We want to build an upright, coin-operated video game cabinet for arcades and bars. It's a shooting game for one or two players in turn, played standing, with a colour picture, sound and a lit sign that people notice across the room. Plan on 2,000 a year and $900 each in parts and labour. We have a wood shop, a metal shop and a paint line. Within a day's drive there are foundries, moulders, turners, extruders, glass and electronics firms, and the usual amusement-trade distributors.

It has to go upright through a 2,000 mm doorway and stay within 660 mm wide and 850 mm deep, because operators stand machines in rows. Keep it under 105 kg. It mustn't fall when tilted 10 degrees with everything shut. The front edge of the controls should be 800 to 1,000 mm up and take 400 N from someone leaning on it. The picture must be at least 290 mm wide, and ceiling lights shouldn't glare in it. Drinks get spilled, and they mustn't reach the mains. It runs from a grounded 120 V outlet at no more than 200 W, and opening the back must switch it off.

It takes quarters (24.26 x 1.75 mm, 5.67 g) through two slots, with a way to clear a jam with one finger, and holds 1,000 of them under lock. Operators carry spares, so use the standard coin acceptor (79 high, 89 deep, 18 thick, hung by its side studs) and push buttons for 28.6 mm holes. There are seven buttons: left, right, fire, bomb, warp, one player and two players. Collecting money and changing a button must work from the front, without moving the machine, and nobody without a key should get at the wiring behind the buttons.

The designer's answer:

**What the brief comes down to**

The cases that shape the cabinet are a 400 N lean on the controls, a 10° tilt, a spilled drink, and an operator who can reach only the front. The inside must hold a picture tube, two acceptors and 1,000 coins (5.7 kg).

**Decisions**

1. **Two shaped sides with panels between them.** The cabinet is 600 mm wide, with 564 mm clear inside. A folded steel shell would need welding and much more finishing. MDF is cheaper than plywood, but mass decides: about 5 m² of 18 mm board weighs 59 kg in plywood at 650 kg/m³ and 68 kg in MDF at 750 kg/m³. With the whole machine estimated at 95 kg, MDF would use up nearly all the slack below 105 kg.

2. **Glued housings, not cleats at every joint.** Each of the twelve cross panels has a tenon 14 mm thick and 6.5 mm long at each end. It is cut to thickness because plywood varies. It sits in a housing 7 mm deep, which leaves 11 mm of the side. The housing is 22 mm longer than the tenon, so a 6 mm dowel sets the position along it.

3. **A 17 inch tube, lying.** Its raster is 325 x 244 mm. Scaled down, a 15 inch tube gives 325 x 15/17 = 287 mm, too narrow. A larger tube adds cost and mass that the brief doesn't need. Tube and neck board end about 75 mm inside the rear door, so a depth of 760 mm over the sides is enough.

4. **Glass at 70° to the horizontal.** Take an eye 1,600 mm up and 300 mm in front of the cabinet. It looks down at the window's centre at 34°. Glass at 45° would mirror what lies 56° up, which is the ceiling. Upright glass would be seen 34° off its axis. At 70° the view is 14° off axis and the reflection comes from 6° up. The hood overhangs the glass, and the speaker sits above it, facing the player instead of his legs.

5. **A control deck that swings forward.** It is 2.5 mm steel, sloped at 28°, with its front edge about 905 mm up. A lift-out deck would strain its wiring, and one hinged at the back would swing against the glass. The apron stands on a continuous hinge on the front panel's top edge, so a lean on the front edge goes down into that panel. The pin lies 2.2 mm in front of the panel: 400 x 2.2 = 880 N·mm, and on only 100 mm of the 1.2 mm leaf, half of it cut away between the knuckles (12 mm³), that is 73 MPa; mild steel yields at 140 MPa or more. Two toggle latches hold the deck. From the front they are reached only through the coin door, so one lock guards both.

6. **One door for coins and cash.** A separate cash door would add a frame, a hinge and a lock, and the cost aim rules it out. The box stands below the door's opening, is lifted 120 mm and drawn out. The door opens 130° to swing the acceptors out of the way. The box holds about 2.6 litres. A quarter fills 0.81 cm³, so 1,000 at 60% packing take 1.35 litres, about half the box.

7. **A lock with three holds.** A quarter turn moves a crank whose nose and two arms go behind keepers on the door frame, at the side, top and bottom. Ramps of 1 mm lead them in; shut, the arms reach about 8 mm past the ramps and the nose 4 mm.

8. **A coin path that clears by finger.** The slot is 3.2 x 26.4 mm, in a lit reject button with a 5 mm stroke. Its stem pushes the acceptor's lever. The return spring's rate is 0.56 N/mm, and it is compressed by 2.5 mm at rest and 7.5 mm pressed: 1.4 to 4.2 N.

9. **Spills drain in front.** A gutter in the monitor shelf, just behind the glass and its surround, leads to a drain slot in front of the partition. Transformer, power supply, filter and fuse stand behind the partition.

10. **Power.** Monitor 80 W, supply 50 W and marquee lamp 15 W make 145 W. I expect about 150 W in use; a quarter more for losses at full output would still be only 181 W. A 60 W filament lamp would bring it to 190 W before losses, so the marquee gets a fluorescent tube. Live runs through a 3 A fuse, the rear door's interlock, the filter and the roof switch to an isolation transformer. Air enters low in the rear door and leaves through its top and the rail above.

**Making 2,000 a year at the cost aim**

- Sides and panels: 18 mm plywood, sawn and routed. One board thickness serves the whole carcass; the surround behind the glass is 9 mm plywood.
- Cleats and stop blocks: planed batten, sawn and drilled in a jig; beech under the deck, pine elsewhere.
- Deck, coin door, brackets, retainers, guides and cash lid: laser-cut steel, bent where needed, with no press tools. The coin door is a flat 2.5 mm plate, which saves a drawing die.
- Coin door frame, inlet housings, return bezels and flaps: zinc die castings. The frame's recess, wall, keepers and bosses come in one shot, where sheet metal would need a welded assembly. They need even walls and draft.
- Reject buttons: moulded in red polycarbonate, which lets the lamp through. Cash box: moulded in polypropylene.
- Both coin channels use identical pieces, so each of their tools makes 4,000 a year.
- Marquee: 3 mm opal acrylic, laser cut. Tube mask: die-cut black card.
- Interface and game boards: glass-epoxy, etched, drilled and soldered. Reject springs: coiled from spring wire.

**Bought**

Tube and monitor chassis, 5 mm toughened glass, acceptors, buttons, locks, latches, hinges, levelling feet, edge trim, lamp fitting, loudspeaker and mains units.

**Putting it together**

1. Screw and glue cleats and upper stop blocks to the sides. Glue the panels into one side, add the other and clamp square.
2. Press in the edge trim. Fit the tee nuts and the shelf's stop blocks.
3. Mount transformer, supply, boards, mains plate and roof switch.
4. Fit grille and speaker.
5. Bolt the tube to its brackets, lift it in from behind against the stop blocks and bolt it from below. Screw the monitor chassis to the shelf.
6. Lay in surround and glass, tops first, under the speaker panel.
7. Clamp in the coin door with its frame, while the deck's opening above it is still free.
8. Screw on the deck's hinge, then fit stay and latches with the deck open.
9. Fit lamp, marquee and retainers from the front.
10. Connect wiring and earths, lock the rear door, test, put in the cash box and level the feet.

**Against the brief**

- Size: met. 600 wide (limit 660), 1,805 high (2,000), and about 765 deep over the reject buttons (850).
- Mass below 105 kg: estimated at 95 kg, to be weighed.
- 10° tilt: estimated to tip at 17° with deck and doors shut, to be tested. Open, it has not been worked out.
- Control height of 800 to 1,000 mm: met, about 905 mm.
- 400 N on the front edge: met by the sum above. The deck's rear edge, between its cleats, is to be tested.
- Picture 290 mm wide: met, 324 mm visible. It fills only 244 of the window's 305 mm height; a black mask covers the rest.
- Sound, and a lit sign noticed across the room: both are in the model, to be tried in a lit bar.
- Glare: to be tested. At the window's top the reflection comes from about 19° up.
- Spills: to be tested. Buttons, coin slots and the mains switch in the roof are not sealed. The monitor chassis, on 120 V, stands behind and below the gutter on the same shelf, so the gutter must not overflow. The switch needs a sealing boot, and the shelf a raised strip glued across it behind the gutter, its height to be found by pouring a full drink over the glass.
- Grounded 120 V outlet: met. At most 200 W: not shown yet. The ratings add up to 145 W, but the 181 W with losses rests on a guess, so the input at full output must be measured before release.
- Off when the back opens: met. The fuse holder and the interlock's first terminal stay live, the fuse under an insulating boot and the interlock's tags insulated.
- Quarters, two slots, standard acceptors and seven buttons in 28.6 mm holes: met. The slot is 1.45 mm wider and 2.1 mm higher than the coin, and the acceptor is drawn 79 x 89 x 18 mm.
- One-finger reject: to be tested. The acceptor's own spring is not known; it adds to the button's 4.2 N.
- 1,000 coins under lock: met by volume. The frame's recess leaves 7 mm round the coin door, room for a lever, so prying is to be tested.
- Cash and buttons from the front, the buttons' wiring behind a key: met. Boards and monitor need the rear door.
- $900 and 2,000 a year: not costed, and the shops' hours not added up; both must be done before release. The single coin door, flat sheet parts, shared channel pieces and common board thickness serve both.

Other weak spots: the game board has no game program yet; it must still be written and tried on the board. The marquee retainers have no earth point. Anyone can touch them and a 120 V lamp lies behind, so each must get an earth wire, as the speaker grille has. The deck strikes are estimated to yield at 760 N, barely above the latches' 750 N rating, though the latches pull only about 330 N. Their hooks must be widened from 13 to 17 mm, which fits inside the bail and brings the yield to about 990 N.

The model below still lacks the switch's boot, the shelf's strip, the retainers' earth wires, the wider strike hooks and the game program. All five hold up its release: the first three guard against shock, the fourth gives the deck's strikes a margin over the latches' rating, and without the last there is nothing to play.

design.py (build123d, millimetres) builds the pieces and their assembly, and ends with product, the parts list, where each made piece names the folder of its shop programs. Its other words: bodies: what moves as one, the first standing still; joins: how the copies of a body hold; joints: a tree, each at 0 in the pose drawn; stops: copies that meet at the end of a range; loops: pins that close a linkage; followers: pushed along until they touch; springs: their two ends; cables: drawn only; order: each copy with the way it comes from, and how far; show: about six seconds of the product at work; along: threaded on before the wire is fixed; slings: cloth or cord fast to two bodies; carries: the load of its use; yearly: how many are made in a year; spec: the ratings, loads, sizes and flows of such a product. Part 1 of 3:

FILE: design.py
"""Upright coin-operated video game cabinet."""
from collections import namedtuple
from math import atan2, cos, degrees, radians, sin, tan

from build123d import *


SIDES = (-1, 1)
UP, DOWN = (Align.CENTER, Align.CENTER, Align.MIN), (Align.CENTER, Align.CENTER, Align.MAX)
FLIP = Rot(180, 0, 0)


def step(point, length, angle):
    return point[0] + length * cos(radians(angle)), point[1] + length * sin(radians(angle))


def lean(point, angle):
    """A frame at (y, z) whose y axis rises at the angle; x stays across the cabinet."""
    return Location((0, *point), (angle, 0, 0))


def on_side(side, point, angle):
    """A frame on the inner face of the left (-1) or right (1) side, with z into the cabinet."""
    return lean(point, angle) * Pos(side * HALF, 0, 0) * Rot(0, -90 * side, 0) * Rot(0, 0, 90 + 90 * side)


def grid(x, y):
    return [(i * x, j * y) for i in SIDES for j in SIDES]


def at(place, points, z=0):
    return [place * Pos(x, y, z) for x, y in points]


# Carcass; points are (y, z)
WIDTH, DEPTH, HEIGHT, PLY = 600, 760, 1810, 18
HALF = WIDTH / 2 - PLY
FIT_W = 2 * HALF - 2  # what lies loose between the sides
KICK_Y, KICK_Z, SKIRT_Z, ROOF_TILT, CROWN_Y = 60, 210, 5, 26, 115
PROFILE = [(KICK_Y, SKIRT_Z), (KICK_Y, KICK_Z), (0, KICK_Z), (0, 920), (150, 1010), (230, 1490), (100, 1595), (CROWN_Y, HEIGHT),
           (DEPTH, HEIGHT - (DEPTH - CROWN_Y) * tan(radians(ROOF_TILT)))]
CORNER_R, TRIM_T = 12, 1.6
BARB_T, TRIM_SLOT = 1.6, 9
TENON, TENON_T, HOUSING, SHOULDER, CUT_R = 6.5, 14, 7, 20, 5.5  # tenons are cut to thickness, as plywood varies
DOWEL_D, DOWEL_L, DOWEL_IN = 6, 30, 22  # one in each tenon leads it in and places it along its housing
PILOT, PILOT_L, CLEAR, SINK_D, M3_CLEAR = 2.8, 15.5, 4.5, 8, 3.4  # screw holes
INSET, FRONT_TOP, FRONT_FOOT = 15, 790, 215
TOE_Z, FLOOR_Z, BACK_Y = 228, 25, 748
VENT_L, VENT_PITCH = 120, (150, 26)

# Control deck; points on it are (x, distance up the slope)
DECK_T, DECK_EDGE, DECK_TILT, DECK_L = 2.5, (10, 903), 28, 205
DECK_LIP, DECK_OPEN = 20, 90
DECK = lean(DECK_EDGE, DECK_TILT)
BUTTONS = {"left": (-168, 102), "right": (-80, 102), "bomb": (77, 102), "two players": (222, 52),
           "warp": (-26, 66), "fire": (144, 102), "one player": (222, 149)}  # four white, then three red
BUTTON_D, BUTTON_H, CAP_D, CAP_RISE = 48, 6, 43, 3.5
BUTTON_HOLE, BARREL_D, BUTTON_DEPTH, BUTTON_STROKE = 28.6, 28, 38, 3  # 1-1/8 inch arcade button hole
BUTTON_AT = at(DECK, BUTTONS.values(), DECK_T)

# Screen; its frame lies on the glass's front face at the sill
SCREEN_TILT, GLASS_L, GLASS_T, SURROUND_T = 70, 444, 5, 9
SILL = step(step(step(DECK_EDGE, DECK_L, DECK_TILT), DECK_T + 1.5, SCREEN_TILT - 90), -28, SCREEN_TILT)
SCREEN = lean(SILL, SCREEN_TILT)
WINDOW, WINDOW_Y = (324, 305, 40), 256
TUBE, PICTURE, TUBE_SET = (362, 286, 45), (325, 244), 20  # 17 inch, lying: the largest whose whole raster the window frames
TUBE_BULGE, TUBE_RIM, TUBE_NECK, TUBE_L, COIL_Z, ANODE_Z, BRAID_Z = 1000, 75, 225, 370, 100, 140, 175
EAR, EAR_Z, EAR_T = (177.5, 138.5), 50, 2  # corner lugs on 355 x 277
MASK, MASK_WINDOW, MASK_T = (380, 340), (PICTURE[0] + 6, PICTURE[1] + 6, 10), 1
MONITOR = SCREEN * Pos(0, WINDOW_Y, -TUBE_SET)
BRACKET_T, BRACKET_X, BRACKET_H, BRACKET_L, BRACKET_FLANGE = 2, 200, 412, 250, 32
BRACKET_HOLES, BOLT_HOLE, WELD_NUT_H, WASHER_T = [(BRACKET_X + 19, y) for y in (45, 215)], 8, 8, 1.5
BRACKET_AT = SCREEN * Pos(0, 0, -TUBE_SET - EAR_Z) * Rot(-90, 0, 0)
BRACKET_BOLTS = at(BRACKET_AT, [(s * x, y) for s in SIDES for x, y in BRACKET_HOLES])
GUTTER, GUTTER_Y, GUTTER_DEEP, DRAIN, DRAIN_X = (2 * HALF + 5, 16), 30, 6, (60, 12), 230
EARS = [(x, WINDOW_Y + y) for x, y in grid(*EAR)]

# Hood and marquee
SPEAKER_TILT, SPEAKER_L, HOOD_TILT, HOOD_L = 60, 120, 42, 185
KNEE = step(step(step(SILL, GLASS_L - 18, SCREEN_TILT), 2, SCREEN_TILT + 90), -SPEAKER_L, -SPEAKER_TILT)
CHIN = step(KNEE, -HOOD_L, -HOOD_TILT)
MARQUEE_TILT, MARQUEE_H, MARQUEE_T = 86, 178, 3
BROW = step(CHIN, MARQUEE_H, MARQUEE_TILT)
ROOF_L = (BACK_Y - BROW[0]) / cos(radians(ROOF_TILT))
EAVE = step(BROW, ROOF_L, -ROOF_TILT)
GRILLE, GRILLE_Y, GRILLE_T, GRILLE_HOLE, GRILLE_PITCH = (146, 70), 66, 1.2, (9, 8), (16.5, 14)
GRILLE_BOLTS, SPEAKER_HOLE = [(-65, 0), (65, 0)], (116, 58)

# Cross panels: where the outer face starts, which way and how far it runs, and the bevels of its two edges
Panel = namedtuple("Panel", "at length bevels", defaults=[(0, 0)])
CASH_Z, PARTITION_Y, PARTITION_TOP, HATCH_Z, HATCH_H, HATCH_BEVEL, SHELF_LIP = 360, 215, 780, 260, 1090, 30, 4
TOE_BACK, MITRE = KICK_Y + INSET + PLY, (HOOD_TILT - SPEAKER_TILT) / 2
PANELS = {
    "Floor": Panel(lean((TOE_BACK, FLOOR_Z), 0), BACK_Y - PLY - TOE_BACK),
    "Kick panel": Panel(lean((KICK_Y + INSET, TOE_Z), -90), TOE_Z - SKIRT_Z),
    "Toe board": Panel(lean((INSET + PLY, TOE_Z), 0), KICK_Y),
    "Front panel": Panel(lean((INSET, FRONT_TOP), -90), FRONT_TOP - FRONT_FOOT),
    "Cash shelf": Panel(lean((INSET + PLY, CASH_Z), 0), PARTITION_Y - INSET - PLY),
    "Partition": Panel(lean((PARTITION_Y, PARTITION_TOP), -90), PARTITION_TOP - CASH_Z),
    "Monitor shelf": Panel(SCREEN * Pos(0, -PLY, SHELF_LIP) * Rot(-90, 0, 0), 380),
    "Speaker panel": Panel(lean(KNEE, -SPEAKER_TILT), SPEAKER_L, (MITRE, SCREEN_TILT + SPEAKER_TILT - 90)),
    "Hood": Panel(lean(CHIN, -HOOD_TILT), HOOD_L, (90 - MARQUEE_TILT - HOOD_TILT, MITRE)),
    "Roof": Panel(lean(EAVE, 180 - ROOF_TILT), ROOF_L, (-ROOF_TILT, MARQUEE_TILT + ROOF_TILT - 90)),
    "Top rail": Panel(lean((BACK_Y, HATCH_Z + HATCH_H), 90), EAVE[1] - PLY / cos(radians(ROOF_TILT)) - HATCH_Z - HATCH_H, (-HATCH_BEVEL, -ROOF_TILT)),
    "Bottom rail": Panel(lean((BACK_Y, SKIRT_Z), 90), HATCH_Z - SKIRT_Z, (0, HATCH_BEVEL)),
}
FLOOR, FRONT, SHELF, ROOF, RAIL = (PANELS[name].at for name in ("Floor", "Front panel", "Monitor shelf", "Roof", "Bottom rail"))
GRILLE_AT = PANELS["Speaker panel"].at * Pos(0, GRILLE_Y)


def dowel_seat(panel, side):
    """The middle of a tenon's end, with z out of it."""
    return Location((side * (HALF + TENON), panel.length / 2, TENON_T / 2), (0, 90 * side, 0))


DOWEL_AT = [panel.at * dowel_seat(panel, s) * Pos(0, 0, DOWEL_L / 2 - DOWEL_IN) for s in SIDES for panel in PANELS.values()]

# Levelling feet in tee nuts under the floor
LEVELLER_M, LEVELLER_D, LEVELLER_H, LEVELLER_STUD, LEVELLER_INSET = 10, 40, 14, 40, 26
TEE_BARREL, TEE_FLANGE, TEE_H, TEE_T, TEE_HOLES = 12, 38, 13, 2, [step((0, 0), 13, a) for a in (0, 120, 240)]
LEVELLERS = [(s * (HALF - LEVELLER_INSET), y) for s in SIDES for y in (LEVELLER_INSET, PANELS["Floor"].length - LEVELLER_INSET)]
TEE_AT = [p * FLIP for p in at(FLOOR, LEVELLERS)]
TEE_SCREWS = [p for place in TEE_AT for p in at(place, TEE_HOLES, TEE_T)]

# Marquee retainers: the angle between the legs, the leg on the panel, the lip, and the screws
SHEET = 1.2
Retainer = namedtuple("Retainer", "angle leg lip holes")
LOWER = Retainer(MARQUEE_TILT + HOOD_TILT, 27, 15, [(x, 19) for x in (-220, 0, 220)])
UPPER = Retainer(180 - MARQUEE_TILT - ROOF_TILT, 35, 17, [(x, 25) for x, _ in LOWER.holes])
LOWER_AT = PANELS["Hood"].at * Pos(0, -MARQUEE_T / sin(radians(LOWER.angle)))
UPPER_AT = ROOF * Pos(0, ROOF_L + MARQUEE_T / sin(radians(UPPER.angle))) * Rot(0, 0, 180)

# Cleats: size and screws
Cleat = namedtuple("Cleat", "size holes")
GLASS_CLEAT = Cleat((20, 400, 20), [(0, y) for y in (-160, 0, 160)])
DOOR_CLEAT = Cleat((20, 990, 20), [(0, y) for y in (-440, 0, 440)])  # it reaches below the door's foot, which can't slide off its rail
DECK_CLEAT = Cleat((26, 80, 35), [(0, -20), (0, 20)])
STOP_BLOCK = Cleat((20, 80, 20), [(0, -20), (0, 20)])
DOOR_CLEAT_Z, DECK_CLEAT_Y, GLASS_PLAY = 725, 100, 3
GLASS_CLEAT_AT = [on_side(s, step(step(SILL, 220, SCREEN_TILT), GLASS_T + SURROUND_T + GLASS_CLEAT.size[0] / 2, SCREEN_TILT - 90), SCREEN_TILT) for s in SIDES]
DOOR_CLEAT_AT = [on_side(s, (BACK_Y - PLY - DOOR_CLEAT.size[0] / 2, DOOR_CLEAT_Z), 90) for s in SIDES]
DECK_CLEAT_AT = [on_side(s, step(step(DECK_EDGE, DECK_CLEAT_Y, DECK_TILT), DECK_CLEAT.size[0] / 2, DECK_TILT - 90), DECK_TILT) for s in SIDES]
CLEAT_SCREWS = [p for cleat, places in ((GLASS_CLEAT, GLASS_CLEAT_AT), (DOOR_CLEAT, DOOR_CLEAT_AT)) for place in places for p in at(place, cleat.holes, cleat.size[2])]
DECK_CLEAT_SCREWS = [p for place in DECK_CLEAT_AT for p in at(place, DECK_CLEAT.holes, DECK_CLEAT.size[2])]
# Two stop blocks keep the glass down behind the deck; the monitor rests against two more while it is bolted
GLASS_STOP = step(step(SILL, GLASS_L + GLASS_PLAY + STOP_BLOCK.size[0] / 2, SCREEN_TILT), STOP_BLOCK.size[1] / 2, SCREEN_TILT - 90)
STOP_AT = [*[on_side(s, GLASS_STOP, SCREEN_TILT - 90) for s in SIDES],
           *[BRACKET_AT * Pos(s * BRACKET_HOLES[0][0], BRACKET_L + STOP_BLOCK.size[0] / 2) * Rot(0, 0, 90) for s in SIDES]]
STOP_SCREWS = [p for place in STOP_AT for p in at(place, STOP_BLOCK.holes, STOP_BLOCK.size[2])]

# Toggle latches of the deck: x points at the deck and z off the side; points are (x, z)
LATCH_Y, LATCH_DROP, LATCH_OPEN, LATCH_PIVOT, LATCH_TAIL, LATCH_HOLES = 40, 80, 130, (0, 8.4), -47, [(-26, -18), (-26, 18)]
BAIL_D, BAIL_W, BAIL_PIN, BAIL_END, STRIKE_T, STRIKE_W, HOOK_W, HOOK_ANGLE = 3, 22, (-7, 6), 26.5, 2.5, 24, 13, 60
LATCH_AT = [on_side(s, step(step(DECK_EDGE, LATCH_Y, DECK_TILT), LATCH_DROP, DECK_TILT - 90), DECK_TILT + 180) for s in SIDES]
LATCH_SCREWS = [p for place in LATCH_AT for p in at(place, LATCH_HOLES, SHEET)]

# Continuous hinges: length, leaf, thickness, knuckle, holes
Hinge = namedtuple("Hinge", "length leaf t knuckle holes hole")
DECK_HINGE = Hinge(560, 20, 1.2, 5.6, [(x, 11.4) for x in range(-240, 241, 60)], 4)
DOOR_HINGE = Hinge(160, 16, 1, 4.5, [(x, 12) for x in (-60, 0, 60)], 3.8)
KNUCKLE_L, HINGE_SCREW_L = 20, 25
OTHER_LEAF = Location(Plane((0, 0, 0), x_dir=(-1, 0, 0), z_dir=(0, 1, 0)))
DECK_PIN = Pos(0, DECK_EDGE[0] + DECK_HINGE.knuckle / 2, FRONT_TOP + DECK_HINGE.knuckle / 2)
DECK_HINGE_SCREWS = at(DECK_PIN, DECK_HINGE.holes, DECK_HINGE.t - DECK_HINGE.knuckle / 2)

# Coin door; its frame lies in the middle of the door's back, with y up and z toward the player
FRAME, FRAME_T, RIM_W, DOOR, DOOR_T, DOOR_Z = (340, 228, 18), 2.5, 11, (304, 192, 7), 2.5, 585
DRAFT, FRAME_WALL, FRAME_DEEP, DOOR_LAP, KNUCKLE_ROOM = 1, 3, 19.5, 2.5, DOOR_HINGE.knuckle + 0.5
DOOR_OPEN, DOOR_PIN_Z = 130, DOOR_HINGE.knuckle / 2 - DOOR_HINGE.t  # the knuckle lies in the groove, so that the acceptors swing clear of the cash box
COIN = lean((INSET - FRAME_T, DOOR_Z), 90)
MOUTH = (DOOR[0] + KNUCKLE_ROOM - DOOR_LAP, DOOR[1] - 2 * DOOR_LAP, 6)
MOUTH_X = -(KNUCKLE_ROOM + DOOR_LAP) / 2
CLAMPS, CUT_OUT, CUT_OUT_X = grid(60, 99.5), (316.5, 209.5), -5
CLAMP_AT = [COIN * FLIP * Pos(x, y, FRAME_T + PLY) * Rot(0, 0, 180 * (y < 0)) for x, y in CLAMPS]
DOOR_PIN_X = MOUTH_X - (MOUTH[0] - DOOR_HINGE.knuckle) / 2 + (DOOR_PIN_Z + FRAME_T) * tan(radians(DRAFT))
DOOR_PIN = Location(Plane((DOOR_PIN_X, 0, DOOR_PIN_Z), x_dir=(0, -1, 0), z_dir=(1, 0, 0)))
FIXED_LEAF = DOOR_PIN * Rot(-DRAFT, 0, 0)
FRAME_TAPS, FRAME_TAP_L = at(FIXED_LEAF, DOOR_HINGE.holes, -DOOR_HINGE.knuckle / 2), 7
CHANNEL_X, INLET_Y, RETURN_Y = 91, 65, -56
CHANNELS = [Pos(s * CHANNEL_X, 0) for s in SIDES]
INLET, INLET_H, REJECT, REJECT_H = (75, 47, 1.5), 9, (35, 37, 2), 14.5
SLOT_X, SLOT = 8, (3.2, 26.4)  # for the 25 cent coin, 24.26 x 1.75
WALL, REJECT_STROKE, GLOW = 2, 5, (-10, 11)
STEM, STEM_W, STEM_T, STEM_TIP, STEM_GUIDE = (-4, -1), 8, 1.8, 27.5, 22
SPRING_D, SPRING_WIRE, SPRING_FREE, SPRING_L = 11, 0.7, 15, REJECT_H - WALL
BEZEL, BEZEL_H, RETURN = (75, 48, 1.5), 8, (60, 34)
FLAP_W, FLAP_BAR, FLAP_BAR_L, FLAP_Y, FLAP_Z = 61.6, 3, 70, 15.3, 1.7
INLET_SCREWS, BEZEL_SCREWS, BOSS_HOLE = [(-28, 0), (28, 0)], [(0, -21), (0, 21)], (2.3, 6.8)
BOX_W, BOX_DEEP, BOX_EAR = 65, 40, 13

# Behind the coin door; points in a coin's plane are (y, z)
ACCEPTOR_T, ACCEPTOR_TOP, ACCEPTOR_FOOT, ACCEPTOR_FRONT, ACCEPTOR_BACK = 18, 45, -34, -4, -93
ACCEPTOR_STUD, ACCEPTOR_SCREW = (-26, -84), (34, -84)  # the 3-1/2 inch acceptor hangs by its side studs; the upper one is a thumb screw
ACCEPTOR_TAP, GATE_PIVOT = 10.5, (41, DOOR_T - STEM_TIP - 1.9)
WALL_X = SLOT_X + ACCEPTOR_T / 2
CHUTE_X, CHUTE_TOP, CHUTE_DEEP, LAMP_SCREW = 2, 89, 38, (85, -24)
TRIP, TRIP_T, TRIP_L, TRIP_SWING = (-52, -53), 10.3, 20, 65
TRIP_SCREWS = [(TRIP[0] + s * 11.1, TRIP[1] - s * 5.15) for s in SIDES]  # V3 microswitch, holes on 22.2 x 10.3
LOCK_X, LOCK_D, LOCK_FLATS, LOCK_L, LOCK_SQUARE, CAM_Z, CAM_T = 132, 19, 16, 25, 6, 25.2, 2
THROW, NOSE, ARM_L, ARM_W, ARM_T, GUIDE_Y, KEEPER_GAP, KEEPER_RAMP = 14, 23, 94, 8, 2.5, 76, 0.5, 1
RIVET_D, RIVET_SHOULDER, ARM_PLAY = 3, 4, 0.4
ARM_Z = CAM_Z - DOOR_T + ARM_T + ARM_PLAY / 2
CRANK_PINS = [step((0, 0), THROW, a) for a in (135, -45)]
ARM_ANGLE = degrees(atan2(GUIDE_Y - CRANK_PINS[0][1], -CRANK_PINS[0][0]))
LOCK = COIN * Pos(LOCK_X, 0, DOOR_T)
ARM_AT = [COIN * Pos(LOCK_X, 0, -ARM_Z) * Rot(0, 0, a) * Pos(*CRANK_PINS[0]) * Rot(0, 0, ARM_ANGLE) for a in (0, 180)]
GUIDE_AT = [COIN * Pos(LOCK_X, 0) * Rot(0, 0, a) * Pos(0, GUIDE_Y) for a in (0, 180)]
SERVICE_SIZE, SERVICE_XY = (92, 76), {"Coin counter": (-28, 42), "Slam switch": (0, 42), "Test switch": (28, 52)}
SERVICE = COIN * Rot(-90, 0, 0)
CASH_BOX, CASH_H, CASH_DRAFT, CASH_SINK, CASH_RIM, CASH_Y = (226, 140, 14), 92, 2, 3, 7, 97
SPRUE_RELIEF_D, SPRUE_RELIEF_DEEP = 16, 2
HASP, PADLOCK_Y, PADLOCK_D, LID_SLOT, LID_SLOT_Y = (36, 180, 8), -81, 7, (20, 70, 3), -25
CASH_AT = PANELS["Cash shelf"].at * Pos(SLOT_X, CASH_Y, PLY - CASH_SINK)

# Wire stays of deck and coin door: the stud, the screw, and where the slack bows
Stay = namedtuple("Stay", "stud screw slack")
DECK_STAY = Stay(DECK * Pos(0, 165) * FLIP, SHELF * Pos(0, 55) * FLIP, (0, 0, -195))
DOOR_STAY = Stay(*[COIN * Pos(*p) * FLIP * Rot(0, 0, 90) for p in ((-115, 84), (35, 120, -FRAME_T - PLY))], (0, 53, -6))
STAYS, EYE_T, STUD_FLANGE = (DECK_STAY, DOOR_STAY), 1.5, 1

# Rear door: its bevelled foot hooks behind the bottom rail, and a cam holds its head
REAR_DOOR = Panel(lean((BACK_Y, HATCH_Z), 90), HATCH_H - 1.5, (-HATCH_BEVEL, HATCH_BEVEL))
HATCH, HATCH_OUT = REAR_DOOR.at, lean((BACK_Y, HATCH_Z), HATCH_BEVEL + 90)
CAM_L, CAM_OFFSET = 42, 6.5
HATCH_LOCK_Y = HATCH_H - CAM_L
HATCH_LOCK = HATCH * Pos(0, HATCH_LOCK_Y) * FLIP * Rot(0, 0, -90)

# Electrical units: place, case, screw holes in the foot, number of tags
Unit = namedtuple("Unit", "at size holes tags")
FOOT_T, TAG_PITCH, TAG_H = 1.2, 8, 8
UNITS = {
    "Transformer": Unit(FLOOR * Pos(-80, 380, PLY), (96, 80, 88), grid(56, 30), 5),
    "Power supply": Unit(on_side(-1, (560, 680), 90), (180, 110, 50), grid(98, 40), 6),
    "Line filter": Unit(RAIL * Pos(-60, 110, PLY), (50, 46, 30), [(-33, 0), (33, 0)], 5),
    "Interlock": Unit(on_side(-1, (BACK_Y - PLY - 22, 1280), 90), (36, 24, 24), [(0, -20), (0, 20)], 2),
    "Monitor chassis": Unit(SHELF * Pos(0, 290, PLY), (260, 130, 60), [(-138, 0), (138, 0)], 16),
    "Lamp fitting": Unit(ROOF * Pos(0, ROOF_L - 85, PLY) * Rot(0, 0, 180), (470, 50, 30), [(-243, 0), (243, 0)], 3),
}
DOOR_UNITS = {
    "Coin counter": Unit(SERVICE * Pos(*SERVICE_XY["Coin counter"]), (26, 38, 22), [(0, -25), (0, 25)], 2),
    "Slam switch": Unit(SERVICE * Pos(*SERVICE_XY["Slam switch"]), (12, 38, 14), [(0, -25), (0, 25)], 2),
}
LAMP_D, LAMP_L, LAMP_Z = 26, 436, 50
TOGGLE_D, TOGGLE_BUSH, TOGGLE_PIVOT, TOGGLE_CASE, TOGGLE_WALL, TOGGLE_TILT = 12, 12, 7.8, (29, 17.5, 20), 5, 13
POWER_SWITCH, SPOT_D = ROOF * Pos(-210, 110, TOGGLE_WALL) * FLIP, 44
TEST_SWITCH = SERVICE * Pos(*SERVICE_XY["Test switch"], -SHEET)
MAINS, MAINS_PLATE, MAINS_WINDOW, MAINS_SCREWS = RAIL * Pos(-190, 85, PLY), (130, 84, 4), (84, 40), grid(56, 33)
CORD_AT, FUSE_AT = MAINS * Pos(-22, 0) * FLIP, MAINS * Pos(20, 0) * FLIP
STUD_AT = [DECK * Pos(-225, 40) * FLIP, COIN * Pos(0, -50) * FLIP, *at(MAINS, [(x, 31) for x in (-28, 0, 28)], SHEET),
           BRACKET_AT * Pos(BRACKET_X, 205, 45) * Rot(0, -90, 0)]

FUSE_FLATS, BOOT_FROM, BOOT_TO = 11, 14, 52
WIRE_HOLE, WIRE_HOLE_D = (-235, 70), 40
SIDE_TIES = [((150, 690), 0), ((690, 250), 90), ((690, 800), 90), ((645, 1360), 100), ((400, 1540), 155), ((590, 880), 90), ((540, 1330), 100)]
TIE_AT, TIE_Z = [COIN * Pos(-118, 0) * FLIP, DECK * Pos(-190, 40) * FLIP, *[on_side(-1, p, angle) for p, angle in SIDE_TIES]], 9
PLUG, PLUG_L, CORD_D = Location((-518, 483, 13.5), (90, 0, 0)) * Rot(0, 165, 0), 86, 7.8

# Circuit boards: place, size, and pin 1 of each header
Board = namedtuple("Board", "at size headers")
PCB_T, SPACER, PCB_EDGE, BOARD_HOLE, PIN_PITCH, SPEAKER_PITCH, POWER_PITCH = 1.6, 8, 6, 3.7, 3.96, 2.54, 5.5
INTERFACE = Board(on_side(-1, (345, 640), 90) * Pos(0, 0, SPACER), (190, 100),
                  {"J1": (-80, 34), "J2": (-38, 34), "J3": (4, 34), "J4": (46, 34), "J5": (68, -36), "J6": (-76, -36), "J7": (10, -36)})
GAME = Board(on_side(-1, (540, 450), 90) * Pos(0, 0, SPACER), (170, 110), {"J1": (62, 42), "J2": (-62, 42), "J3": (-5, 42), "J4": (40, 42)})


def board_holes(board):
    return grid(board.size[0] / 2 - PCB_EDGE, board.size[1] / 2 - PCB_EDGE)


SPACER_AT = [p for board in (INTERFACE, GAME) for p in at(board.at, board_holes(board), -SPACER)]
SCREWS = {name: at(unit.at, unit.holes, FOOT_T) for name, unit in (UNITS | DOOR_UNITS).items()}
SCREWS["Mains plate"] = at(MAINS, MAINS_SCREWS, SHEET)
SERVICE_SCREWS = SCREWS["Coin counter"] + SCREWS["Slam switch"]
RETAINER_SCREWS = [p * FLIP for p in at(LOWER_AT, LOWER.holes, -SHEET) + at(UPPER_AT, UPPER.holes, -SHEET)]


def seen_from(frame, places):
    """Where the places lie in the plane of the frame."""
    return [tuple((frame.inverse() * p).position)[:2] for p in places]


# ---------------------------------------------------------------- cabinet
def trim_path(beyond=0):
    with BuildLine(Plane.YZ) as path:
        FilletPolyline(*PROFILE[:-1], step(PROFILE[-1], beyond, -ROOF_TILT), radius=CORNER_R)
    return path.wire()


def side(hand):
    with BuildPart() as board:
        with BuildSketch(Plane.YZ):
            with BuildLine():
                FilletPolyline(*PROFILE, radius=CORNER_R)
                Polyline(PROFILE[-1], (DEPTH, SKIRT_Z), PROFILE[0])
            make_face()
        extrude(amount=PLY / 2, both=True)
        with BuildSketch(Plane.XY.offset(SKIRT_Z)):  # slot for the trim
            with Locations((0, KICK_Y)):
                Rectangle(BARB_T, 2 * TRIM_SLOT)
        sweep(path=trim_path(TRIM_SLOT), mode=Mode.SUBTRACT)
        inner = Plane.YZ.offset(-hand * PLY / 2)
        with BuildSketch(inner):  # stopped housings
            for panel in PANELS.values():
                middle = (panel.at * Pos(0, panel.length / 2, TENON_T / 2)).position
                way = panel.at.y_axis.direction
                with Locations((middle.Y, middle.Z)):
                    RectangleRounded(panel.length - 2 * SHOULDER + 4 * CUT_R, TENON_T + 0.2, CUT_R, rotation=degrees(atan2(way.Z, way.Y)))
        extrude(amount=hand * HOUSING, mode=Mode.SUBTRACT)
        screws = CLEAT_SCREWS + DECK_CLEAT_SCREWS + STOP_SCREWS[:4] + LATCH_SCREWS + SPACER_AT + SCREWS["Power supply"] + SCREWS["Interlock"]
        with BuildSketch(inner):
            for places, d in ((screws, PILOT), (DOWEL_AT, DOWEL_D)):
                with Locations([(p.position.Y, p.position.Z) for p in places if p.position.X * hand > 0]):
                    Circle(d / 2)
        extrude(amount=hand * PILOT_L, mode=Mode.SUBTRACT)
    return board.part


def make_left_side():
    return side(-1)


def make_right_side():
    return side(1)


def make_edge_trim():
    with BuildPart() as trim:
        with BuildSketch(Plane.XY.offset(SKIRT_Z)) as section:
            with Locations((0, KICK_Y)):
                Rectangle(PLY, TRIM_T, align=(Align.CENTER, Align.MAX))
                fillet(section.vertices().group_by(Axis.Y)[0], 1.2)
                Rectangle(BARB_T + 0.08, TRIM_SLOT - 1, align=(Align.CENTER, Align.MIN))  # the stem's barbs, 2.4 across, are drawn folded flat
        sweep(path=trim_path())
    return trim.part


def bevelled(panel, width):
    start, end = (PLY * tan(radians(b)) for b in panel.bevels)
    with BuildPart() as board:
        with BuildSketch(Plane.YZ):
            Polygon((0, 0), (panel.length, 0), (panel.length - end, PLY), (start, PLY), align=None)
        extrude(amount=width / 2, both=True)
    return board.part


def cross_panel(name, screws=()):
    """A panel between the sides, with a dowelled tenon at each end and pilot holes in its inner face."""
    place, length, _ = PANELS[name]
    with BuildPart() as panel:
        add(bevelled(PANELS[name], 2 * (HALF + TENON)))
        with BuildSketch():
            with Locations([(s * (HALF + SHOULDER), y) for s in SIDES for y in (-SHOULDER, length + SHOULDER)]):
                RectangleRounded(2 * SHOULDER, 4 * SHOULDER, CUT_R)
        extrude(amount=PLY, mode=Mode.SUBTRACT)
        with Locations([(s * (HALF + TENON), length / 2, TENON_T) for s in SIDES]):
            Box(2 * TENON, length, PLY, align=UP, mode=Mode.SUBTRACT)
        with Locations([dowel_seat(PANELS[name], s) for s in SIDES]):
            Hole(DOWEL_D / 2, DOWEL_IN + 1)
        for x, y in seen_from(place, screws):
            with Locations((x, y, PLY)):
                Cylinder(PILOT / 2, PILOT_L, align=DOWN, mode=Mode.SUBTRACT)
    return panel.part


def vents(y):
    """Slots too narrow for a finger."""
    with BuildSketch() as slots:
        with Locations((0, y)), GridLocations(*VENT_PITCH, 3, 3):
            SlotOverall(VENT_L, 2 * CUT_R)
    return slots.sketch


def make_floor():
    with BuildPart() as panel:
        add(cross_panel("Floor", SCREWS["Transformer"]))
        with Locations(LEVELLERS):
            Hole(TEE_BARREL / 2 + 0.25)
        with Locations(seen_from(FLOOR, TEE_SCREWS)):
            Hole(PILOT / 2)
    return panel.part


def make_kick_panel():
    return cross_panel("Kick panel")


def make_toe_board():
    return cross_panel("Toe board")


def make_top_rail():
    with BuildPart() as panel:
        add(cross_panel("Top rail"))
        extrude(vents(PANELS["Top rail"].length / 2), amount=PLY, mode=Mode.SUBTRACT)
    return panel.part


def make_monitor_shelf():
    with BuildPart() as panel:
        add(cross_panel("Monitor shelf", STOP_SCREWS[4:] + SCREWS["Monitor chassis"]))
        with Locations(seen_from(SHELF, [DECK_STAY.screw])):
            Hole(PILOT / 2)
        with Locations(seen_from(SHELF, BRACKET_BOLTS)):
            Hole(BOLT_HOLE / 2)
        for size, x, depth in ((GUTTER, 0, GUTTER_DEEP), (DRAIN, DRAIN_X, PLY)):  # what runs down the glass drains in front of the partition
            with BuildSketch(Plane.XY.offset(PLY)):
                with Locations((x, GUTTER_Y)):
                    SlotOverall(*size)
            extrude(amount=-depth, mode=Mode.SUBTRACT)
    return panel.part


def make_front_panel():
    with BuildPart() as panel:
        add(cross_panel("Front panel", [DOOR_STAY.screw]))
        with BuildSketch():
            with Locations((CUT_OUT_X, FRONT_TOP - DOOR_Z)):
                RectangleRounded(*CUT_OUT, CUT_R)
            with Locations((LOCK_X, FRONT_TOP - DOOR_Z)):  # room for the lock's nose as the frame goes in
                Circle(NOSE + 3)
        extrude(amount=PLY, mode=Mode.SUBTRACT)
        with Locations([FRONT.inverse() * p for p in DECK_HINGE_SCREWS]):
            Hole(PILOT / 2, HINGE_SCREW_L + 2)
    return panel.part


def make_cash_shelf():
    with BuildPart() as panel:
        add(cross_panel("Cash shelf"))
        with BuildSketch(Plane.XY.offset(PLY)):  # seat of the cash box
            with Locations(seen_from(PANELS["Cash shelf"].at, [CASH_AT])):
                RectangleRounded(CASH_BOX[0] - 4, CASH_BOX[1] - 4, CASH_BOX[2] - 2)
        extrude(amount=-CASH_SINK, mode=Mode.SUBTRACT)
        with Locations(PANELS["Cash shelf"].at.inverse() * CASH_AT):  # room for the stub of the box's sprue
            Hole(SPRUE_RELIEF_D / 2, SPRUE_RELIEF_DEEP)
    return panel.part


def make_partition():
    with BuildPart() as panel:
        add(cross_panel("Partition"))
        with Locations(WIRE_HOLE):
            Hole(WIRE_HOLE_D / 2)
    return panel.part


def make_speaker_panel():
    with BuildPart() as panel:
        add(cross_panel("Speaker panel"))
        with BuildSketch():
            with Locations((0, GRILLE_Y)):
                SlotOverall(*SPEAKER_HOLE)
                with Locations(GRILLE_BOLTS):
                    Circle(CLEAR / 2)
        extrude(amount=PLY, mode=Mode.SUBTRACT)
    return panel.part


def make_hood():
    with BuildPart() as panel:
        add(cross_panel("Hood"))
        with Locations(seen_from(PANELS["Hood"].at, at(LOWER_AT, LOWER.holes))):
            Hole(PILOT / 2)
    return panel.part


def make_roof():
    with BuildPart() as panel:
        add(cross_panel("Roof", SCREWS["Lamp fitting"]))
        with Locations(seen_from(ROOF, at(UPPER_AT, UPPER.holes))):
            Hole(PILOT / 2)
        with Locations(Pos(*seen_from(ROOF, [POWER_SWITCH])[0], PLY)):
            CounterBoreHole(TOGGLE_D / 2 + 0.1, SPOT_D / 2, PLY - TOGGLE_WALL)
    return panel.part


def make_bottom_rail():
    with BuildPart() as panel:
        add(cross_panel("Bottom rail", SCREWS["Line filter"] + SCREWS["Mains plate"]))
        with BuildSketch():
            with Locations(seen_from(RAIL, [MAINS])):
                SlotOverall(*MAINS_WINDOW)
        extrude(amount=PLY, mode=Mode.SUBTRACT)
    return panel.part


def make_rear_door():
    with BuildPart() as door:
        add(bevelled(REAR_DOOR, FIT_W))
        with BuildSketch():
            add([vents(130), vents(HATCH_H - 150)])
            with Locations((0, HATCH_LOCK_Y)):  # the lock's flats keep it from turning
                RectangleRounded(LOCK_FLATS + 0.4, LOCK_D + 0.5, CUT_R)
        extrude(amount=PLY, mode=Mode.SUBTRACT)
    return door.part


def cleat(size, holes):
    with BuildPart() as strip:
        Box(*size, align=UP)
        with Locations((0, 0, size[2])), Locations(holes):
            CounterSinkHole(CLEAR / 2, SINK_D / 2, counter_sink_angle=90)
    return strip.part


def make_glass_cleat():
    return cleat(*GLASS_CLEAT)


def make_door_cleat():
    return cleat(*DOOR_CLEAT)


def make_deck_cleat():
    return cleat(*DECK_CLEAT)


def make_stop_block():
    return cleat(*STOP_BLOCK)


def make_monitor_surround():
    with BuildPart() as surround:
        with BuildSketch():
            Rectangle(FIT_W, GLASS_L, align=(Align.CENTER, Align.MIN))
            with Locations((0, WINDOW_Y)):
                RectangleRounded(*WINDOW, mode=Mode.SUBTRACT)
        extrude(amount=SURROUND_T)
    return surround.part


def make_tube_mask():  # black card that fills the window above and below the raster
    with BuildPart() as mask:
        with BuildSketch():
            Rectangle(*MASK)
            RectangleRounded(*MASK_WINDOW, mode=Mode.SUBTRACT)
        extrude(amount=MASK_T)
    return mask.part


def pane(height, thickness):
    with BuildPart() as sheet:
        Box(FIT_W, height, thickness, align=(Align.CENTER, Align.MIN, Align.MIN))
    return sheet.part


def make_marquee():
    return pane(MARQUEE_H - 4.5, MARQUEE_T)


def make_viewing_glass():
    return pane(GLASS_L, GLASS_T)


# ---------------------------------------------------------------- sheet metal
def bent(points, thickness, radius=None):
    """The section of a bent sheet; the points run along the inside of its bends, and the metal lies to their right."""
    with BuildSketch() as section:
        with BuildLine():
            FilletPolyline(*points, radius=radius or thickness)
            offset(amount=thickness, side=Side.RIGHT)
        make_face()
    return section.sketch


def retainer(angle, leg, lip, holes):
    with BuildPart() as strip:
        with BuildSketch(Plane.YZ):
            add(bent([step((0, 0), lip, angle), (0, 0), (leg, 0)], SHEET))
        extrude(amount=FIT_W / 2, both=True)
        with Locations(holes):
            Cylinder(CLEAR / 2, SHEET, align=DOWN, mode=Mode.SUBTRACT)
    return strip.part


def make_lower_retainer():
    return retainer(*LOWER)


def make_upper_retainer():
    return retainer(*UPPER)


def make_speaker_grille():
    with BuildPart() as grille:
        with BuildSketch():
            Ellipse(GRILLE[0] / 2, GRILLE[1] / 2)
            for columns, rows in ((7, 2), (5, 4)):
                with GridLocations(*GRILLE_PITCH, columns, rows):
                    Rectangle(*GRILLE_HOLE, mode=Mode.SUBTRACT)
            with Locations(GRILLE_BOLTS):
                Circle(CLEAR / 2, mode=Mode.SUBTRACT)
        extrude(amount=GRILLE_T)
    return grille.part


def make_control_deck():
    apron = DECK_EDGE[1] - FRONT_TOP - DECK_HINGE.knuckle
    with BuildPart() as deck:
        with BuildSketch(Plane.YZ):
            add(bent([step((DECK_L, 0), -DECK_LIP, SCREEN_TILT - DECK_TILT), (DECK_L, 0), (0, 0), step((0, 0), -apron, 90 - DECK_TILT)], DECK_T))
        extrude(amount=FIT_W / 2, both=True)
        with Locations(list(BUTTONS.values())):
            Cylinder(BUTTON_HOLE / 2, DECK_T, align=UP, mode=Mode.SUBTRACT)
    return deck.part


def make_deck_strike():
    t, web = STRIKE_T, BAIL_PIN[1] - STRIKE_T
    heel = (BAIL_END - BAIL_D / 2 + t - t / tan(radians(HOOK_ANGLE / 2)), web)
    with BuildPart() as strike:
        with BuildSketch(Plane.XZ):
            add(bent([step(heel, 15, HOOK_ANGLE), heel, (LATCH_DROP - t, web), (LATCH_DROP - t, web + 20)], t))
        extrude(amount=STRIKE_W / 2, both=True)
        with BuildSketch():  # the hook goes inside the bail
            with Locations([(BAIL_END, s * (HOOK_W + STRIKE_W) / 2) for s in SIDES]):
                RectangleRounded(36, STRIKE_W, 3)
        extrude(amount=30, mode=Mode.SUBTRACT)
    return strike.part


def monitor_bracket(hand):
    x, t, gap = hand * BRACKET_X, BRACKET_T, 16
    with BuildPart() as bracket:
        with BuildSketch(Plane.YZ.offset(x)):
            Polygon((gap, 2 * t), (BRACKET_L, 2 * t), (BRACKET_L, 30), (30, BRACKET_H), (2 * t, BRACKET_H), (2 * t, gap), align=None)
            with Locations((105, 190)):
                SlotOverall(110, 36, rotation=120, mode=Mode.SUBTRACT)  # hand hole
        extrude(amount=hand * t)
        with BuildSketch(Plane.XZ.offset(-gap)):  # foot, bent outward
            add(bent([(x + hand * t, 3 * t), (x + hand * t, t), (x + hand * BRACKET_FLANGE, t)][::hand], t))
        extrude(amount=gap - BRACKET_L)
        with BuildSketch(Plane.XY.offset(gap)):  # flange for the tube's ears, bent inward
            add(bent([(x - hand * BRACKET_FLANGE, t), (x, t), (x, 3 * t)][::hand], t))
        extrude(amount=BRACKET_H - gap)
        with BuildSketch(Plane.XZ):  # room for the tube's rim
            with Locations((0, WINDOW_Y)):
                RectangleRounded(*grown(TUBE, 4))
        extrude(amount=-t, mode=Mode.SUBTRACT)
        with Locations([(hand * u, v) for u, v in BRACKET_HOLES]):
            Hole(3.3, t)
        with Locations(Plane.XZ), Locations([ear for ear in EARS if ear[0] * hand > 0]):
            Hole(3.3, t)
    return bracket.part


def make_left_monitor_bracket():
    return monitor_bracket(-1)


def make_right_monitor_bracket():
    return monitor_bracket(1)


def double_d(d, flats):
    with BuildSketch() as hole:
        Circle(d / 2)
        Rectangle(d, flats, mode=Mode.INTERSECT)
    return hole.sketch


def make_mains_plate():
    cord, fuse = seen_from(MAINS, [CORD_AT, FUSE_AT])
    with BuildPart() as plate:
        with BuildSketch():
            RectangleRounded(*MAINS_PLATE)
            with Locations(MAINS_SCREWS):
                Circle(CLEAR / 2, mode=Mode.SUBTRACT)
            with Locations(cord):
                add(double_d(14, 12.6), mode=Mode.SUBTRACT)
            with Locations(fuse):
                add(double_d(TOGGLE_D + 0.2, FUSE_FLATS + 0.2), mode=Mode.SUBTRACT)
        extrude(amount=SHEET)
    return plate.part


def make_coin_door():
    with BuildPart() as door:
        with BuildSketch():
            RectangleRounded(*DOOR)
            with Locations((LOCK_X, 0)):
                add(double_d(LOCK_D + 0.2, LOCK_FLATS + 0.2), mode=Mode.SUBTRACT)  # 3/4 inch cam lock hole
            with Locations(CHANNELS), Locations((0, INLET_Y)):
                with Locations((SLOT_X, -2.5)):  # its sill lies lower than the button's, so that the coin rolls in
                    Rectangle(SLOT[0] + 4, SLOT[1] + 6, mode=Mode.SUBTRACT)
                with Locations(STEM):
                    Circle(STEM_W / 2 + 0.6, mode=Mode.SUBTRACT)
                with Locations(GLOW):
                    Circle(5.5, mode=Mode.SUBTRACT)
                with Locations(INLET_SCREWS):
                    Circle(1.6, mode=Mode.SUBTRACT)
            with Locations(CHANNELS), Locations((0, RETURN_Y)):
                Rectangle(FLAP_W + 2, RETURN[1], mode=Mode.SUBTRACT)
                with Locations(BEZEL_SCREWS):
                    Circle(1.6, mode=Mode.SUBTRACT)
        extrude(amount=DOOR_T)
    return door.part


def make_return_box():
    t, x, y = SHEET, BOX_W / 2, RETURN[1] / 2 - 0.5
    with BuildPart() as box:
        with BuildSketch(Plane.XZ.offset(-y)):
            add(bent([(-x - BOX_EAR, 0), (-x, 0), (-x, -BOX_DEEP), (x, -BOX_DEEP), (x, 0), (x + BOX_EAR, 0)], t, [2 * t, t, t, 2 * t]))
        extrude(amount=2 * y - t)
        with BuildSketch(Plane.YZ):  # floor, just above the bezel's sill
            add(bent([(-y, -0.5), (-y, -BOX_DEEP), (0, -BOX_DEEP)], t))
            split(bisect_by=Plane.YZ.offset(t - y), keep=Keep.BOTTOM)
        extrude(amount=x - t - 0.2, both=True)
    return box.part

def make_acceptor_bracket():
    t, foot, tab = SHEET, ACCEPTOR_FOOT + 6, TRIP[0] - 17
    with BuildPart() as bracket:
        with BuildSketch(Plane.YZ.offset(WALL_X)):
            Polygon((CHUTE_TOP, -2 * t), (ACCEPTOR_FOOT, -2 * t), (ACCEPTOR_FOOT, TRIP[1] + 10), (tab, TRIP[1] + 10), (tab, ACCEPTOR_BACK),
                    (ACCEPTOR_TOP, ACCEPTOR_BACK), (CHUTE_TOP, -CHUTE_DEEP - 16), align=None)
            for y, z in (ACCEPTOR_STUD, ACCEPTOR_SCREW):  # open to the back, so that the acceptor slides in
                SlotCenterPoint((y, ACCEPTOR_BACK), (y, z), CLEAR, mode=Mode.SUBTRACT)
            with Locations(TRIP_SCREWS):
                Circle(M3_CLEAR / 2, mode=Mode.SUBTRACT)
        extrude(amount=t, dir=(1, 0, 0))
        with BuildSketch(Plane.XZ.offset(-foot)):
            add(bent([(WALL_X, -3 * t), (WALL_X, -t), (WALL_X - 14, -t)], t))
        extrude(amount=foot - ACCEPTOR_TOP)
    return bracket.part


def make_inlet_chute():
    t = SHEET
    with BuildPart() as chute:
        with BuildSketch(Plane.XZ.offset(-CHUTE_TOP)):
            add(bent([(CHUTE_X + t, -1), (CHUTE_X + t, -CHUTE_DEEP), (WALL_X, -CHUTE_DEEP), (WALL_X, -CHUTE_DEEP - 15)], t, [t, 2 * t]))
        extrude(amount=CHUTE_TOP - ACCEPTOR_TOP - 0.5)
        with Locations(Plane.YZ.offset(CHUTE_X)), Locations(LAMP_SCREW):
            Hole(M3_CLEAR / 2, t)
    return chute.part


def make_stem_guide():  # the reject button's rear bearing
    t = SHEET
    with BuildPart() as guide:
        with BuildSketch(Plane.XZ):
            add(bent([(-20, 0), (-9, 0), (-9, -STEM_GUIDE), (CHUTE_X - STEM[0] - 0.3, -STEM_GUIDE)], t, [2 * t, t]))
        extrude(amount=6.5, both=True)
        Hole(STEM_W / 2 - 0.05)
    return guide.part


def make_cash_lid():  # it slides on over the box's rim, up to its rear flange
    t, (width, depth, _) = SHEET, grown(CASH_BOX, CASH_RIM)
    with BuildPart() as lid:
        with BuildSketch(Plane.XZ):  # open hems
            with Locations((0, -t)):
                SlotCenterToCenter(width + 1, 4 * t)
                SlotCenterToCenter(width + 1, 2 * t, mode=Mode.SUBTRACT)
                Rectangle(CASH_BOX[0] + 3, 3 * t, align=(Align.CENTER, Align.MAX), mode=Mode.SUBTRACT)
        extrude(amount=depth / 2, both=True)
        with BuildSketch(Plane.YZ), Locations((depth / 2, -t)):  # rear flange
            Circle(2 * t)
            Circle(t, mode=Mode.SUBTRACT)
            Rectangle(2 * t, 2 * t, align=Align.MIN, mode=Mode.INTERSECT)
            with Locations((t, 0)):
                Rectangle(t, 8, align=(Align.MIN, Align.MAX))
        extrude(amount=CHANNEL_X, both=True)
        extrude(hasp(), amount=t)
        with BuildSketch():
            with Locations(CHANNELS), Locations((0, LID_SLOT_Y)):
                RectangleRounded(*LID_SLOT)
        extrude(amount=t, mode=Mode.SUBTRACT)
    return lid.part


def hasp():
    """The tongue of cash box and lid that takes the operator's padlock."""
    with BuildSketch() as tongue:
        RectangleRounded(*HASP)
        split(bisect_by=Plane.XZ.offset(CASH_BOX[1] / 2))
        with Locations((0, PADLOCK_Y)):
            Circle(PADLOCK_D / 2, mode=Mode.SUBTRACT)
    return tongue.sketch


def make_cash_handle():
    t, y, rise, foot = SHEET, 45, 26, 16
    with BuildPart() as handle:
        with BuildSketch(Plane.YZ):
            add(bent([(y + foot, 0), (y, 0), (y, rise), (-y, rise), (-y, 0), (-y - foot, 0)], t, [2 * t, t, t, 2 * t]))
        extrude(amount=12, both=True)
    return handle.part


def make_service_bracket():
    with BuildPart() as bracket:
        with BuildSketch(Plane.YZ):
            add(bent([(SERVICE_SIZE[1], -SHEET), (SHEET, -SHEET), (SHEET, -18)], SHEET))
        extrude(amount=SERVICE_SIZE[0] / 2, both=True)
        with Locations(seen_from(SERVICE, SERVICE_SCREWS)):
            Hole(M3_CLEAR / 2)
        with Locations(SERVICE_XY["Test switch"]):
            Hole(TOGGLE_D / 2 + 0.1)
    return bracket.part


def make_lock_crank():
    with BuildPart() as crank:
        with BuildSketch():
            Circle(8)
            SlotOverall(2 * THROW + ARM_W, ARM_W, rotation=-45)
            SlotCenterPoint((NOSE / 2 - 3, 0), (NOSE - 6, 0), 12)
            Rectangle(LOCK_SQUARE + 0.1, LOCK_SQUARE + 0.1, mode=Mode.SUBTRACT)
            with Locations(CRANK_PINS):
                Circle(RIVET_D / 2 + 0.05, mode=Mode.SUBTRACT)
        extrude(amount=-ARM_T)
    return crank.part


def make_lock_arm():
    with BuildPart() as arm:
        with BuildSketch():
            with Locations(((ARM_L - ARM_W / 2) / 2, 0)):
                SlotOverall(ARM_L + ARM_W / 2, ARM_W)
            Circle(5)
            Circle(RIVET_SHOULDER / 2 + 0.15, mode=Mode.SUBTRACT)
        extrude(amount=-ARM_T)
    return arm.part


def make_arm_guide():
    t = SHEET
    with BuildPart() as guide:
        with BuildSketch(Plane.YZ):
            add(bent([(11, -t), (t / 2, -t), (t / 2, -ARM_Z - 7)], t))
        extrude(amount=8.5, both=True)
        with Locations((0, 0, -ARM_Z - ARM_T / 2)):
            Box(ARM_W + 1.2, t, ARM_T + 0.8, mode=Mode.SUBTRACT)
    return guide.part


def make_frame_clamp():  # it bridges from a heel on the frame to the front panel
    with BuildPart() as clamp:
        with BuildSketch():
            with Locations((0, 4.5)):
                RectangleRounded(14, 20, 2)
            Circle(CLEAR / 2, mode=Mode.SUBTRACT)
        extrude(amount=ARM_T)
    return clamp.part


# ---------------------------------------------------------------- castings and mouldings
def grown(size, by):
    return size[0] + 2 * by, size[1] + 2 * by, max(size[2] + by, 0.8)


def frame_casting():
    deep, wall_x, wall_y = FRAME_DEEP - FRAME_T, MOUTH_X + (MOUTH[0] + FRAME_WALL) / 2, (MOUTH[1] + FRAME_WALL) / 2
    back = Plane.XY.offset(-FRAME_T)
    with BuildPart() as frame:
        with BuildSketch(back):
            RectangleRounded(*FRAME)
        extrude(amount=FRAME_T + DOOR_T, taper=3)
        fillet(frame.edges().group_by(Axis.Z)[-1], 1.5)
        with BuildSketch(Plane.XY.offset(DOOR_T)):  # the door's recess
            RectangleRounded(FRAME[0] - 2 * RIM_W, FRAME[1] - 2 * RIM_W, DOOR[2] + 4)
        extrude(amount=-DOOR_T, taper=3, mode=Mode.SUBTRACT)
        fillet(frame.edges(Select.LAST).group_by(Axis.Z)[0], 0.5)
        with BuildSketch(back):  # wall, clamp bosses and hinge ribs
            with Locations((MOUTH_X, 0)):
                RectangleRounded(*grown(MOUTH, FRAME_WALL))
        extrude(amount=-deep, taper=DRAFT)
        with BuildSketch(back):
            with Locations([(x, y - 1.2 * y / abs(y)) for x, y in CLAMPS]):
                RectangleRounded(9, 11.4, 3)
            with Locations([(MOUTH_X - MOUTH[0] / 2 - FRAME_WALL, y) for y, _ in DOOR_HINGE.holes]):
                RectangleRounded(5, 8, 1.5)
        extrude(amount=-deep, taper=DRAFT)
        fillet(frame.faces().filter_by(Plane.XY).sort_by(Axis.Z)[1].inner_wires()[0].edges(), 0.5)
        for places, size, top in (  # keepers for the lock's arms and nose, and heels for the clamps
                ([(LOCK_X + s * 3, s * wall_y) for s in SIDES], (16, 2), ARM_Z - KEEPER_GAP),
                ([(wall_x, 0)], (2, 16), CAM_Z - DOOR_T - KEEPER_GAP),
                (grid(CLAMPS[0][0], wall_y), (8, 2), FRAME_T + PLY)):
            with BuildSketch(Plane.XY.offset(-FRAME_DEEP)):
                with Locations(places):
                    Rectangle(*size)
            extrude(amount=FRAME_DEEP - top, taper=DRAFT)
        keepers = frame.faces().filter_by(Plane.XY).sort_by(Axis.Z)[:3]
        chamfer([tip.edges().sort_by_distance((LOCK_X, 0, 0))[0] for tip in keepers], KEEPER_RAMP)  # ramps lead arms and nose onto them
        with BuildSketch():
            with Locations((MOUTH_X, 0)):
                RectangleRounded(*MOUTH)
        extrude(amount=-FRAME_T, mode=Mode.SUBTRACT)
        with BuildSketch(Plane.XY.offset(-FRAME_DEEP)):
            with Locations((MOUTH_X, 0)):
                RectangleRounded(*grown(MOUTH, deep * tan(radians(DRAFT))))
        extrude(amount=deep, taper=DRAFT, mode=Mode.SUBTRACT)
        with Locations((0, 0, -FRAME_DEEP)), Locations(CLAMPS):
            Cone(1.9, 1.6, 13, align=UP, mode=Mode.SUBTRACT)
        fillet(frame.edges(Select.LAST).group_by(Axis.Z)[-1], 0.8)
    return frame.part


def make_coin_door_frame():
    with BuildPart() as frame:
        add(frame_casting())
        with Locations(FRAME_TAPS):  # M3
            Hole(1.5, FRAME_TAP_L)
    return frame.part


def boss_holes(points):
    with BuildPart() as holes:
        with BuildSketch():
            with Locations(points):
                Circle(BOSS_HOLE[0] / 2 + 0.1)
        extrude(amount=BOSS_HOLE[1], taper=2)
    return holes.part


def make_inlet_housing():
    with BuildPart() as housing:
        with BuildSketch():
            RectangleRounded(*INLET)
        extrude(amount=INLET_H, taper=3)
        fillet(housing.edges().group_by(Axis.Z)[-1], 0.6)
        with BuildSketch():
            RectangleRounded(*grown(INLET, -WALL))
        extrude(amount=INLET_H - WALL, taper=3, mode=Mode.SUBTRACT)
        with BuildSketch(Plane.XY.offset(INLET_H - WALL)):
            with Locations(INLET_SCREWS):
                Circle(3.3)
        extrude(amount=WALL - INLET_H, taper=2)
        fillet(housing.faces().filter_by(Plane.XY).sort_by(Axis.Z)[-2].edges(), 0.4)
        add(boss_holes(INLET_SCREWS), mode=Mode.SUBTRACT)
        with BuildSketch(Plane.XY.offset(INLET_H - WALL)):
            RectangleRounded(*grown(REJECT, 0.25))
        extrude(amount=WALL, mode=Mode.SUBTRACT)
    return housing.part


def make_reject_button():
    back, inside = Plane.XY.offset(REJECT_STROKE), REJECT_H - WALL
    with BuildPart() as button:
        with BuildSketch(back):
            RectangleRounded(*REJECT)
        extrude(amount=REJECT_H - REJECT_STROKE, taper=0.6)
        fillet(button.edges().group_by(Axis.Z)[-1], 0.8)
        with BuildSketch(back):  # the flange stops it against housing and door
            RectangleRounded(REJECT[0] + 5, REJECT[1] + 4, 2)
        extrude(amount=INLET_H - WALL - REJECT_STROKE)
        with BuildSketch(back) as core:  # cored, with two ribs that guide the coin
            Rectangle(*grown(REJECT, -WALL)[:2])
            with Locations([(SLOT_X + s * (SLOT[0] / 2 + 1.3), 0) for s in SIDES]):
                Rectangle(1.2, REJECT[1], mode=Mode.SUBTRACT)
            fillet(core.vertices(), 0.8)
        extrude(amount=inside - REJECT_STROKE, taper=DRAFT, mode=Mode.SUBTRACT)
        fillet(button.edges(Select.LAST).group_by(Axis.Z)[-1], 0.5)
        for turn in (0, 90):  # stem, a cross of two ribs
            with BuildSketch(Plane.XY.offset(inside)):
                with Locations(STEM):
                    Rectangle(STEM_W, STEM_T, rotation=turn)
            extrude(amount=-inside - STEM_TIP, taper=0.5)
        with Locations((SLOT_X, 0, inside)):
            Box(*SLOT, WALL, align=UP, mode=Mode.SUBTRACT)
    return button.part


def make_reject_spring():
    return ring(SPRING_D, SPRING_D - 2 * SPRING_WIRE, SPRING_L)


def make_return_bezel():
    with BuildPart() as bezel:
        with BuildSketch():
            RectangleRounded(*BEZEL)
        extrude(amount=BEZEL_H, taper=3)
        fillet(bezel.edges().group_by(Axis.Z)[-1], 0.6)
        with BuildSketch(Plane.XY.offset(BEZEL_H)):
            RectangleRounded(RETURN[0] + 0.5, RETURN[1] + 0.5, 1.2)
        extrude(amount=FLAP_Z - BEZEL_H, taper=2, mode=Mode.SUBTRACT)
        with BuildSketch():  # cored from behind
            with GridLocations(36, RETURN[1] + 7.4, 2, 2):
                SlotOverall(28, 3.2)
            with Locations([(s * (RETURN[0] / 2 + 4.2), -3) for s in SIDES]):
                SlotOverall(28, 2.6, rotation=90)
        extrude(amount=BEZEL_H - WALL, taper=3, mode=Mode.SUBTRACT)
        fillet(bezel.edges(Select.LAST).group_by(Axis.Z)[-1], 0.5)
        add(boss_holes(BEZEL_SCREWS), mode=Mode.SUBTRACT)
        Box(FLAP_W + 1, RETURN[1] + 0.2, FLAP_Z, align=UP, mode=Mode.SUBTRACT)  # the flap shuts on this step
        with BuildSketch():  # bearings of the flap
            with Locations((0, FLAP_Y)):
                Rectangle(FLAP_BAR_L + 0.6, FLAP_BAR + 0.6)
        extrude(amount=2 * FLAP_Z, taper=2, mode=Mode.SUBTRACT)
    return bezel.part


def make_return_flap():
    with BuildPart() as flap:
        with Locations(Rot(0, 90, 0)):
            Cylinder(FLAP_BAR / 2, FLAP_BAR_L)
        Box(FLAP_W, FLAP_Y + RETURN[1] / 2 - 1, FLAP_BAR / 2, align=(Align.CENTER, Align.MAX, Align.MAX))
    return flap.part


def make_cash_box():
    top = Plane.XY.offset(CASH_H)
    with BuildPart() as box:
        with BuildSketch(top):
            RectangleRounded(*CASH_BOX)
        extrude(amount=-CASH_H, taper=CASH_DRAFT)
        fillet(box.edges().group_by(Axis.Z)[0], 2 * WALL)
        with BuildSketch(top):
            RectangleRounded(*grown(CASH_BOX, CASH_RIM))
            add(hasp())
        extrude(amount=-WALL)
        with BuildSketch(top):
            RectangleRounded(*grown(CASH_BOX, -WALL))
        extrude(amount=WALL - CASH_H, taper=CASH_DRAFT, mode=Mode.SUBTRACT)
        fillet(box.faces().filter_by(Plane.XY).sort_by(Axis.Z)[1].edges(), WALL)
    return box.part
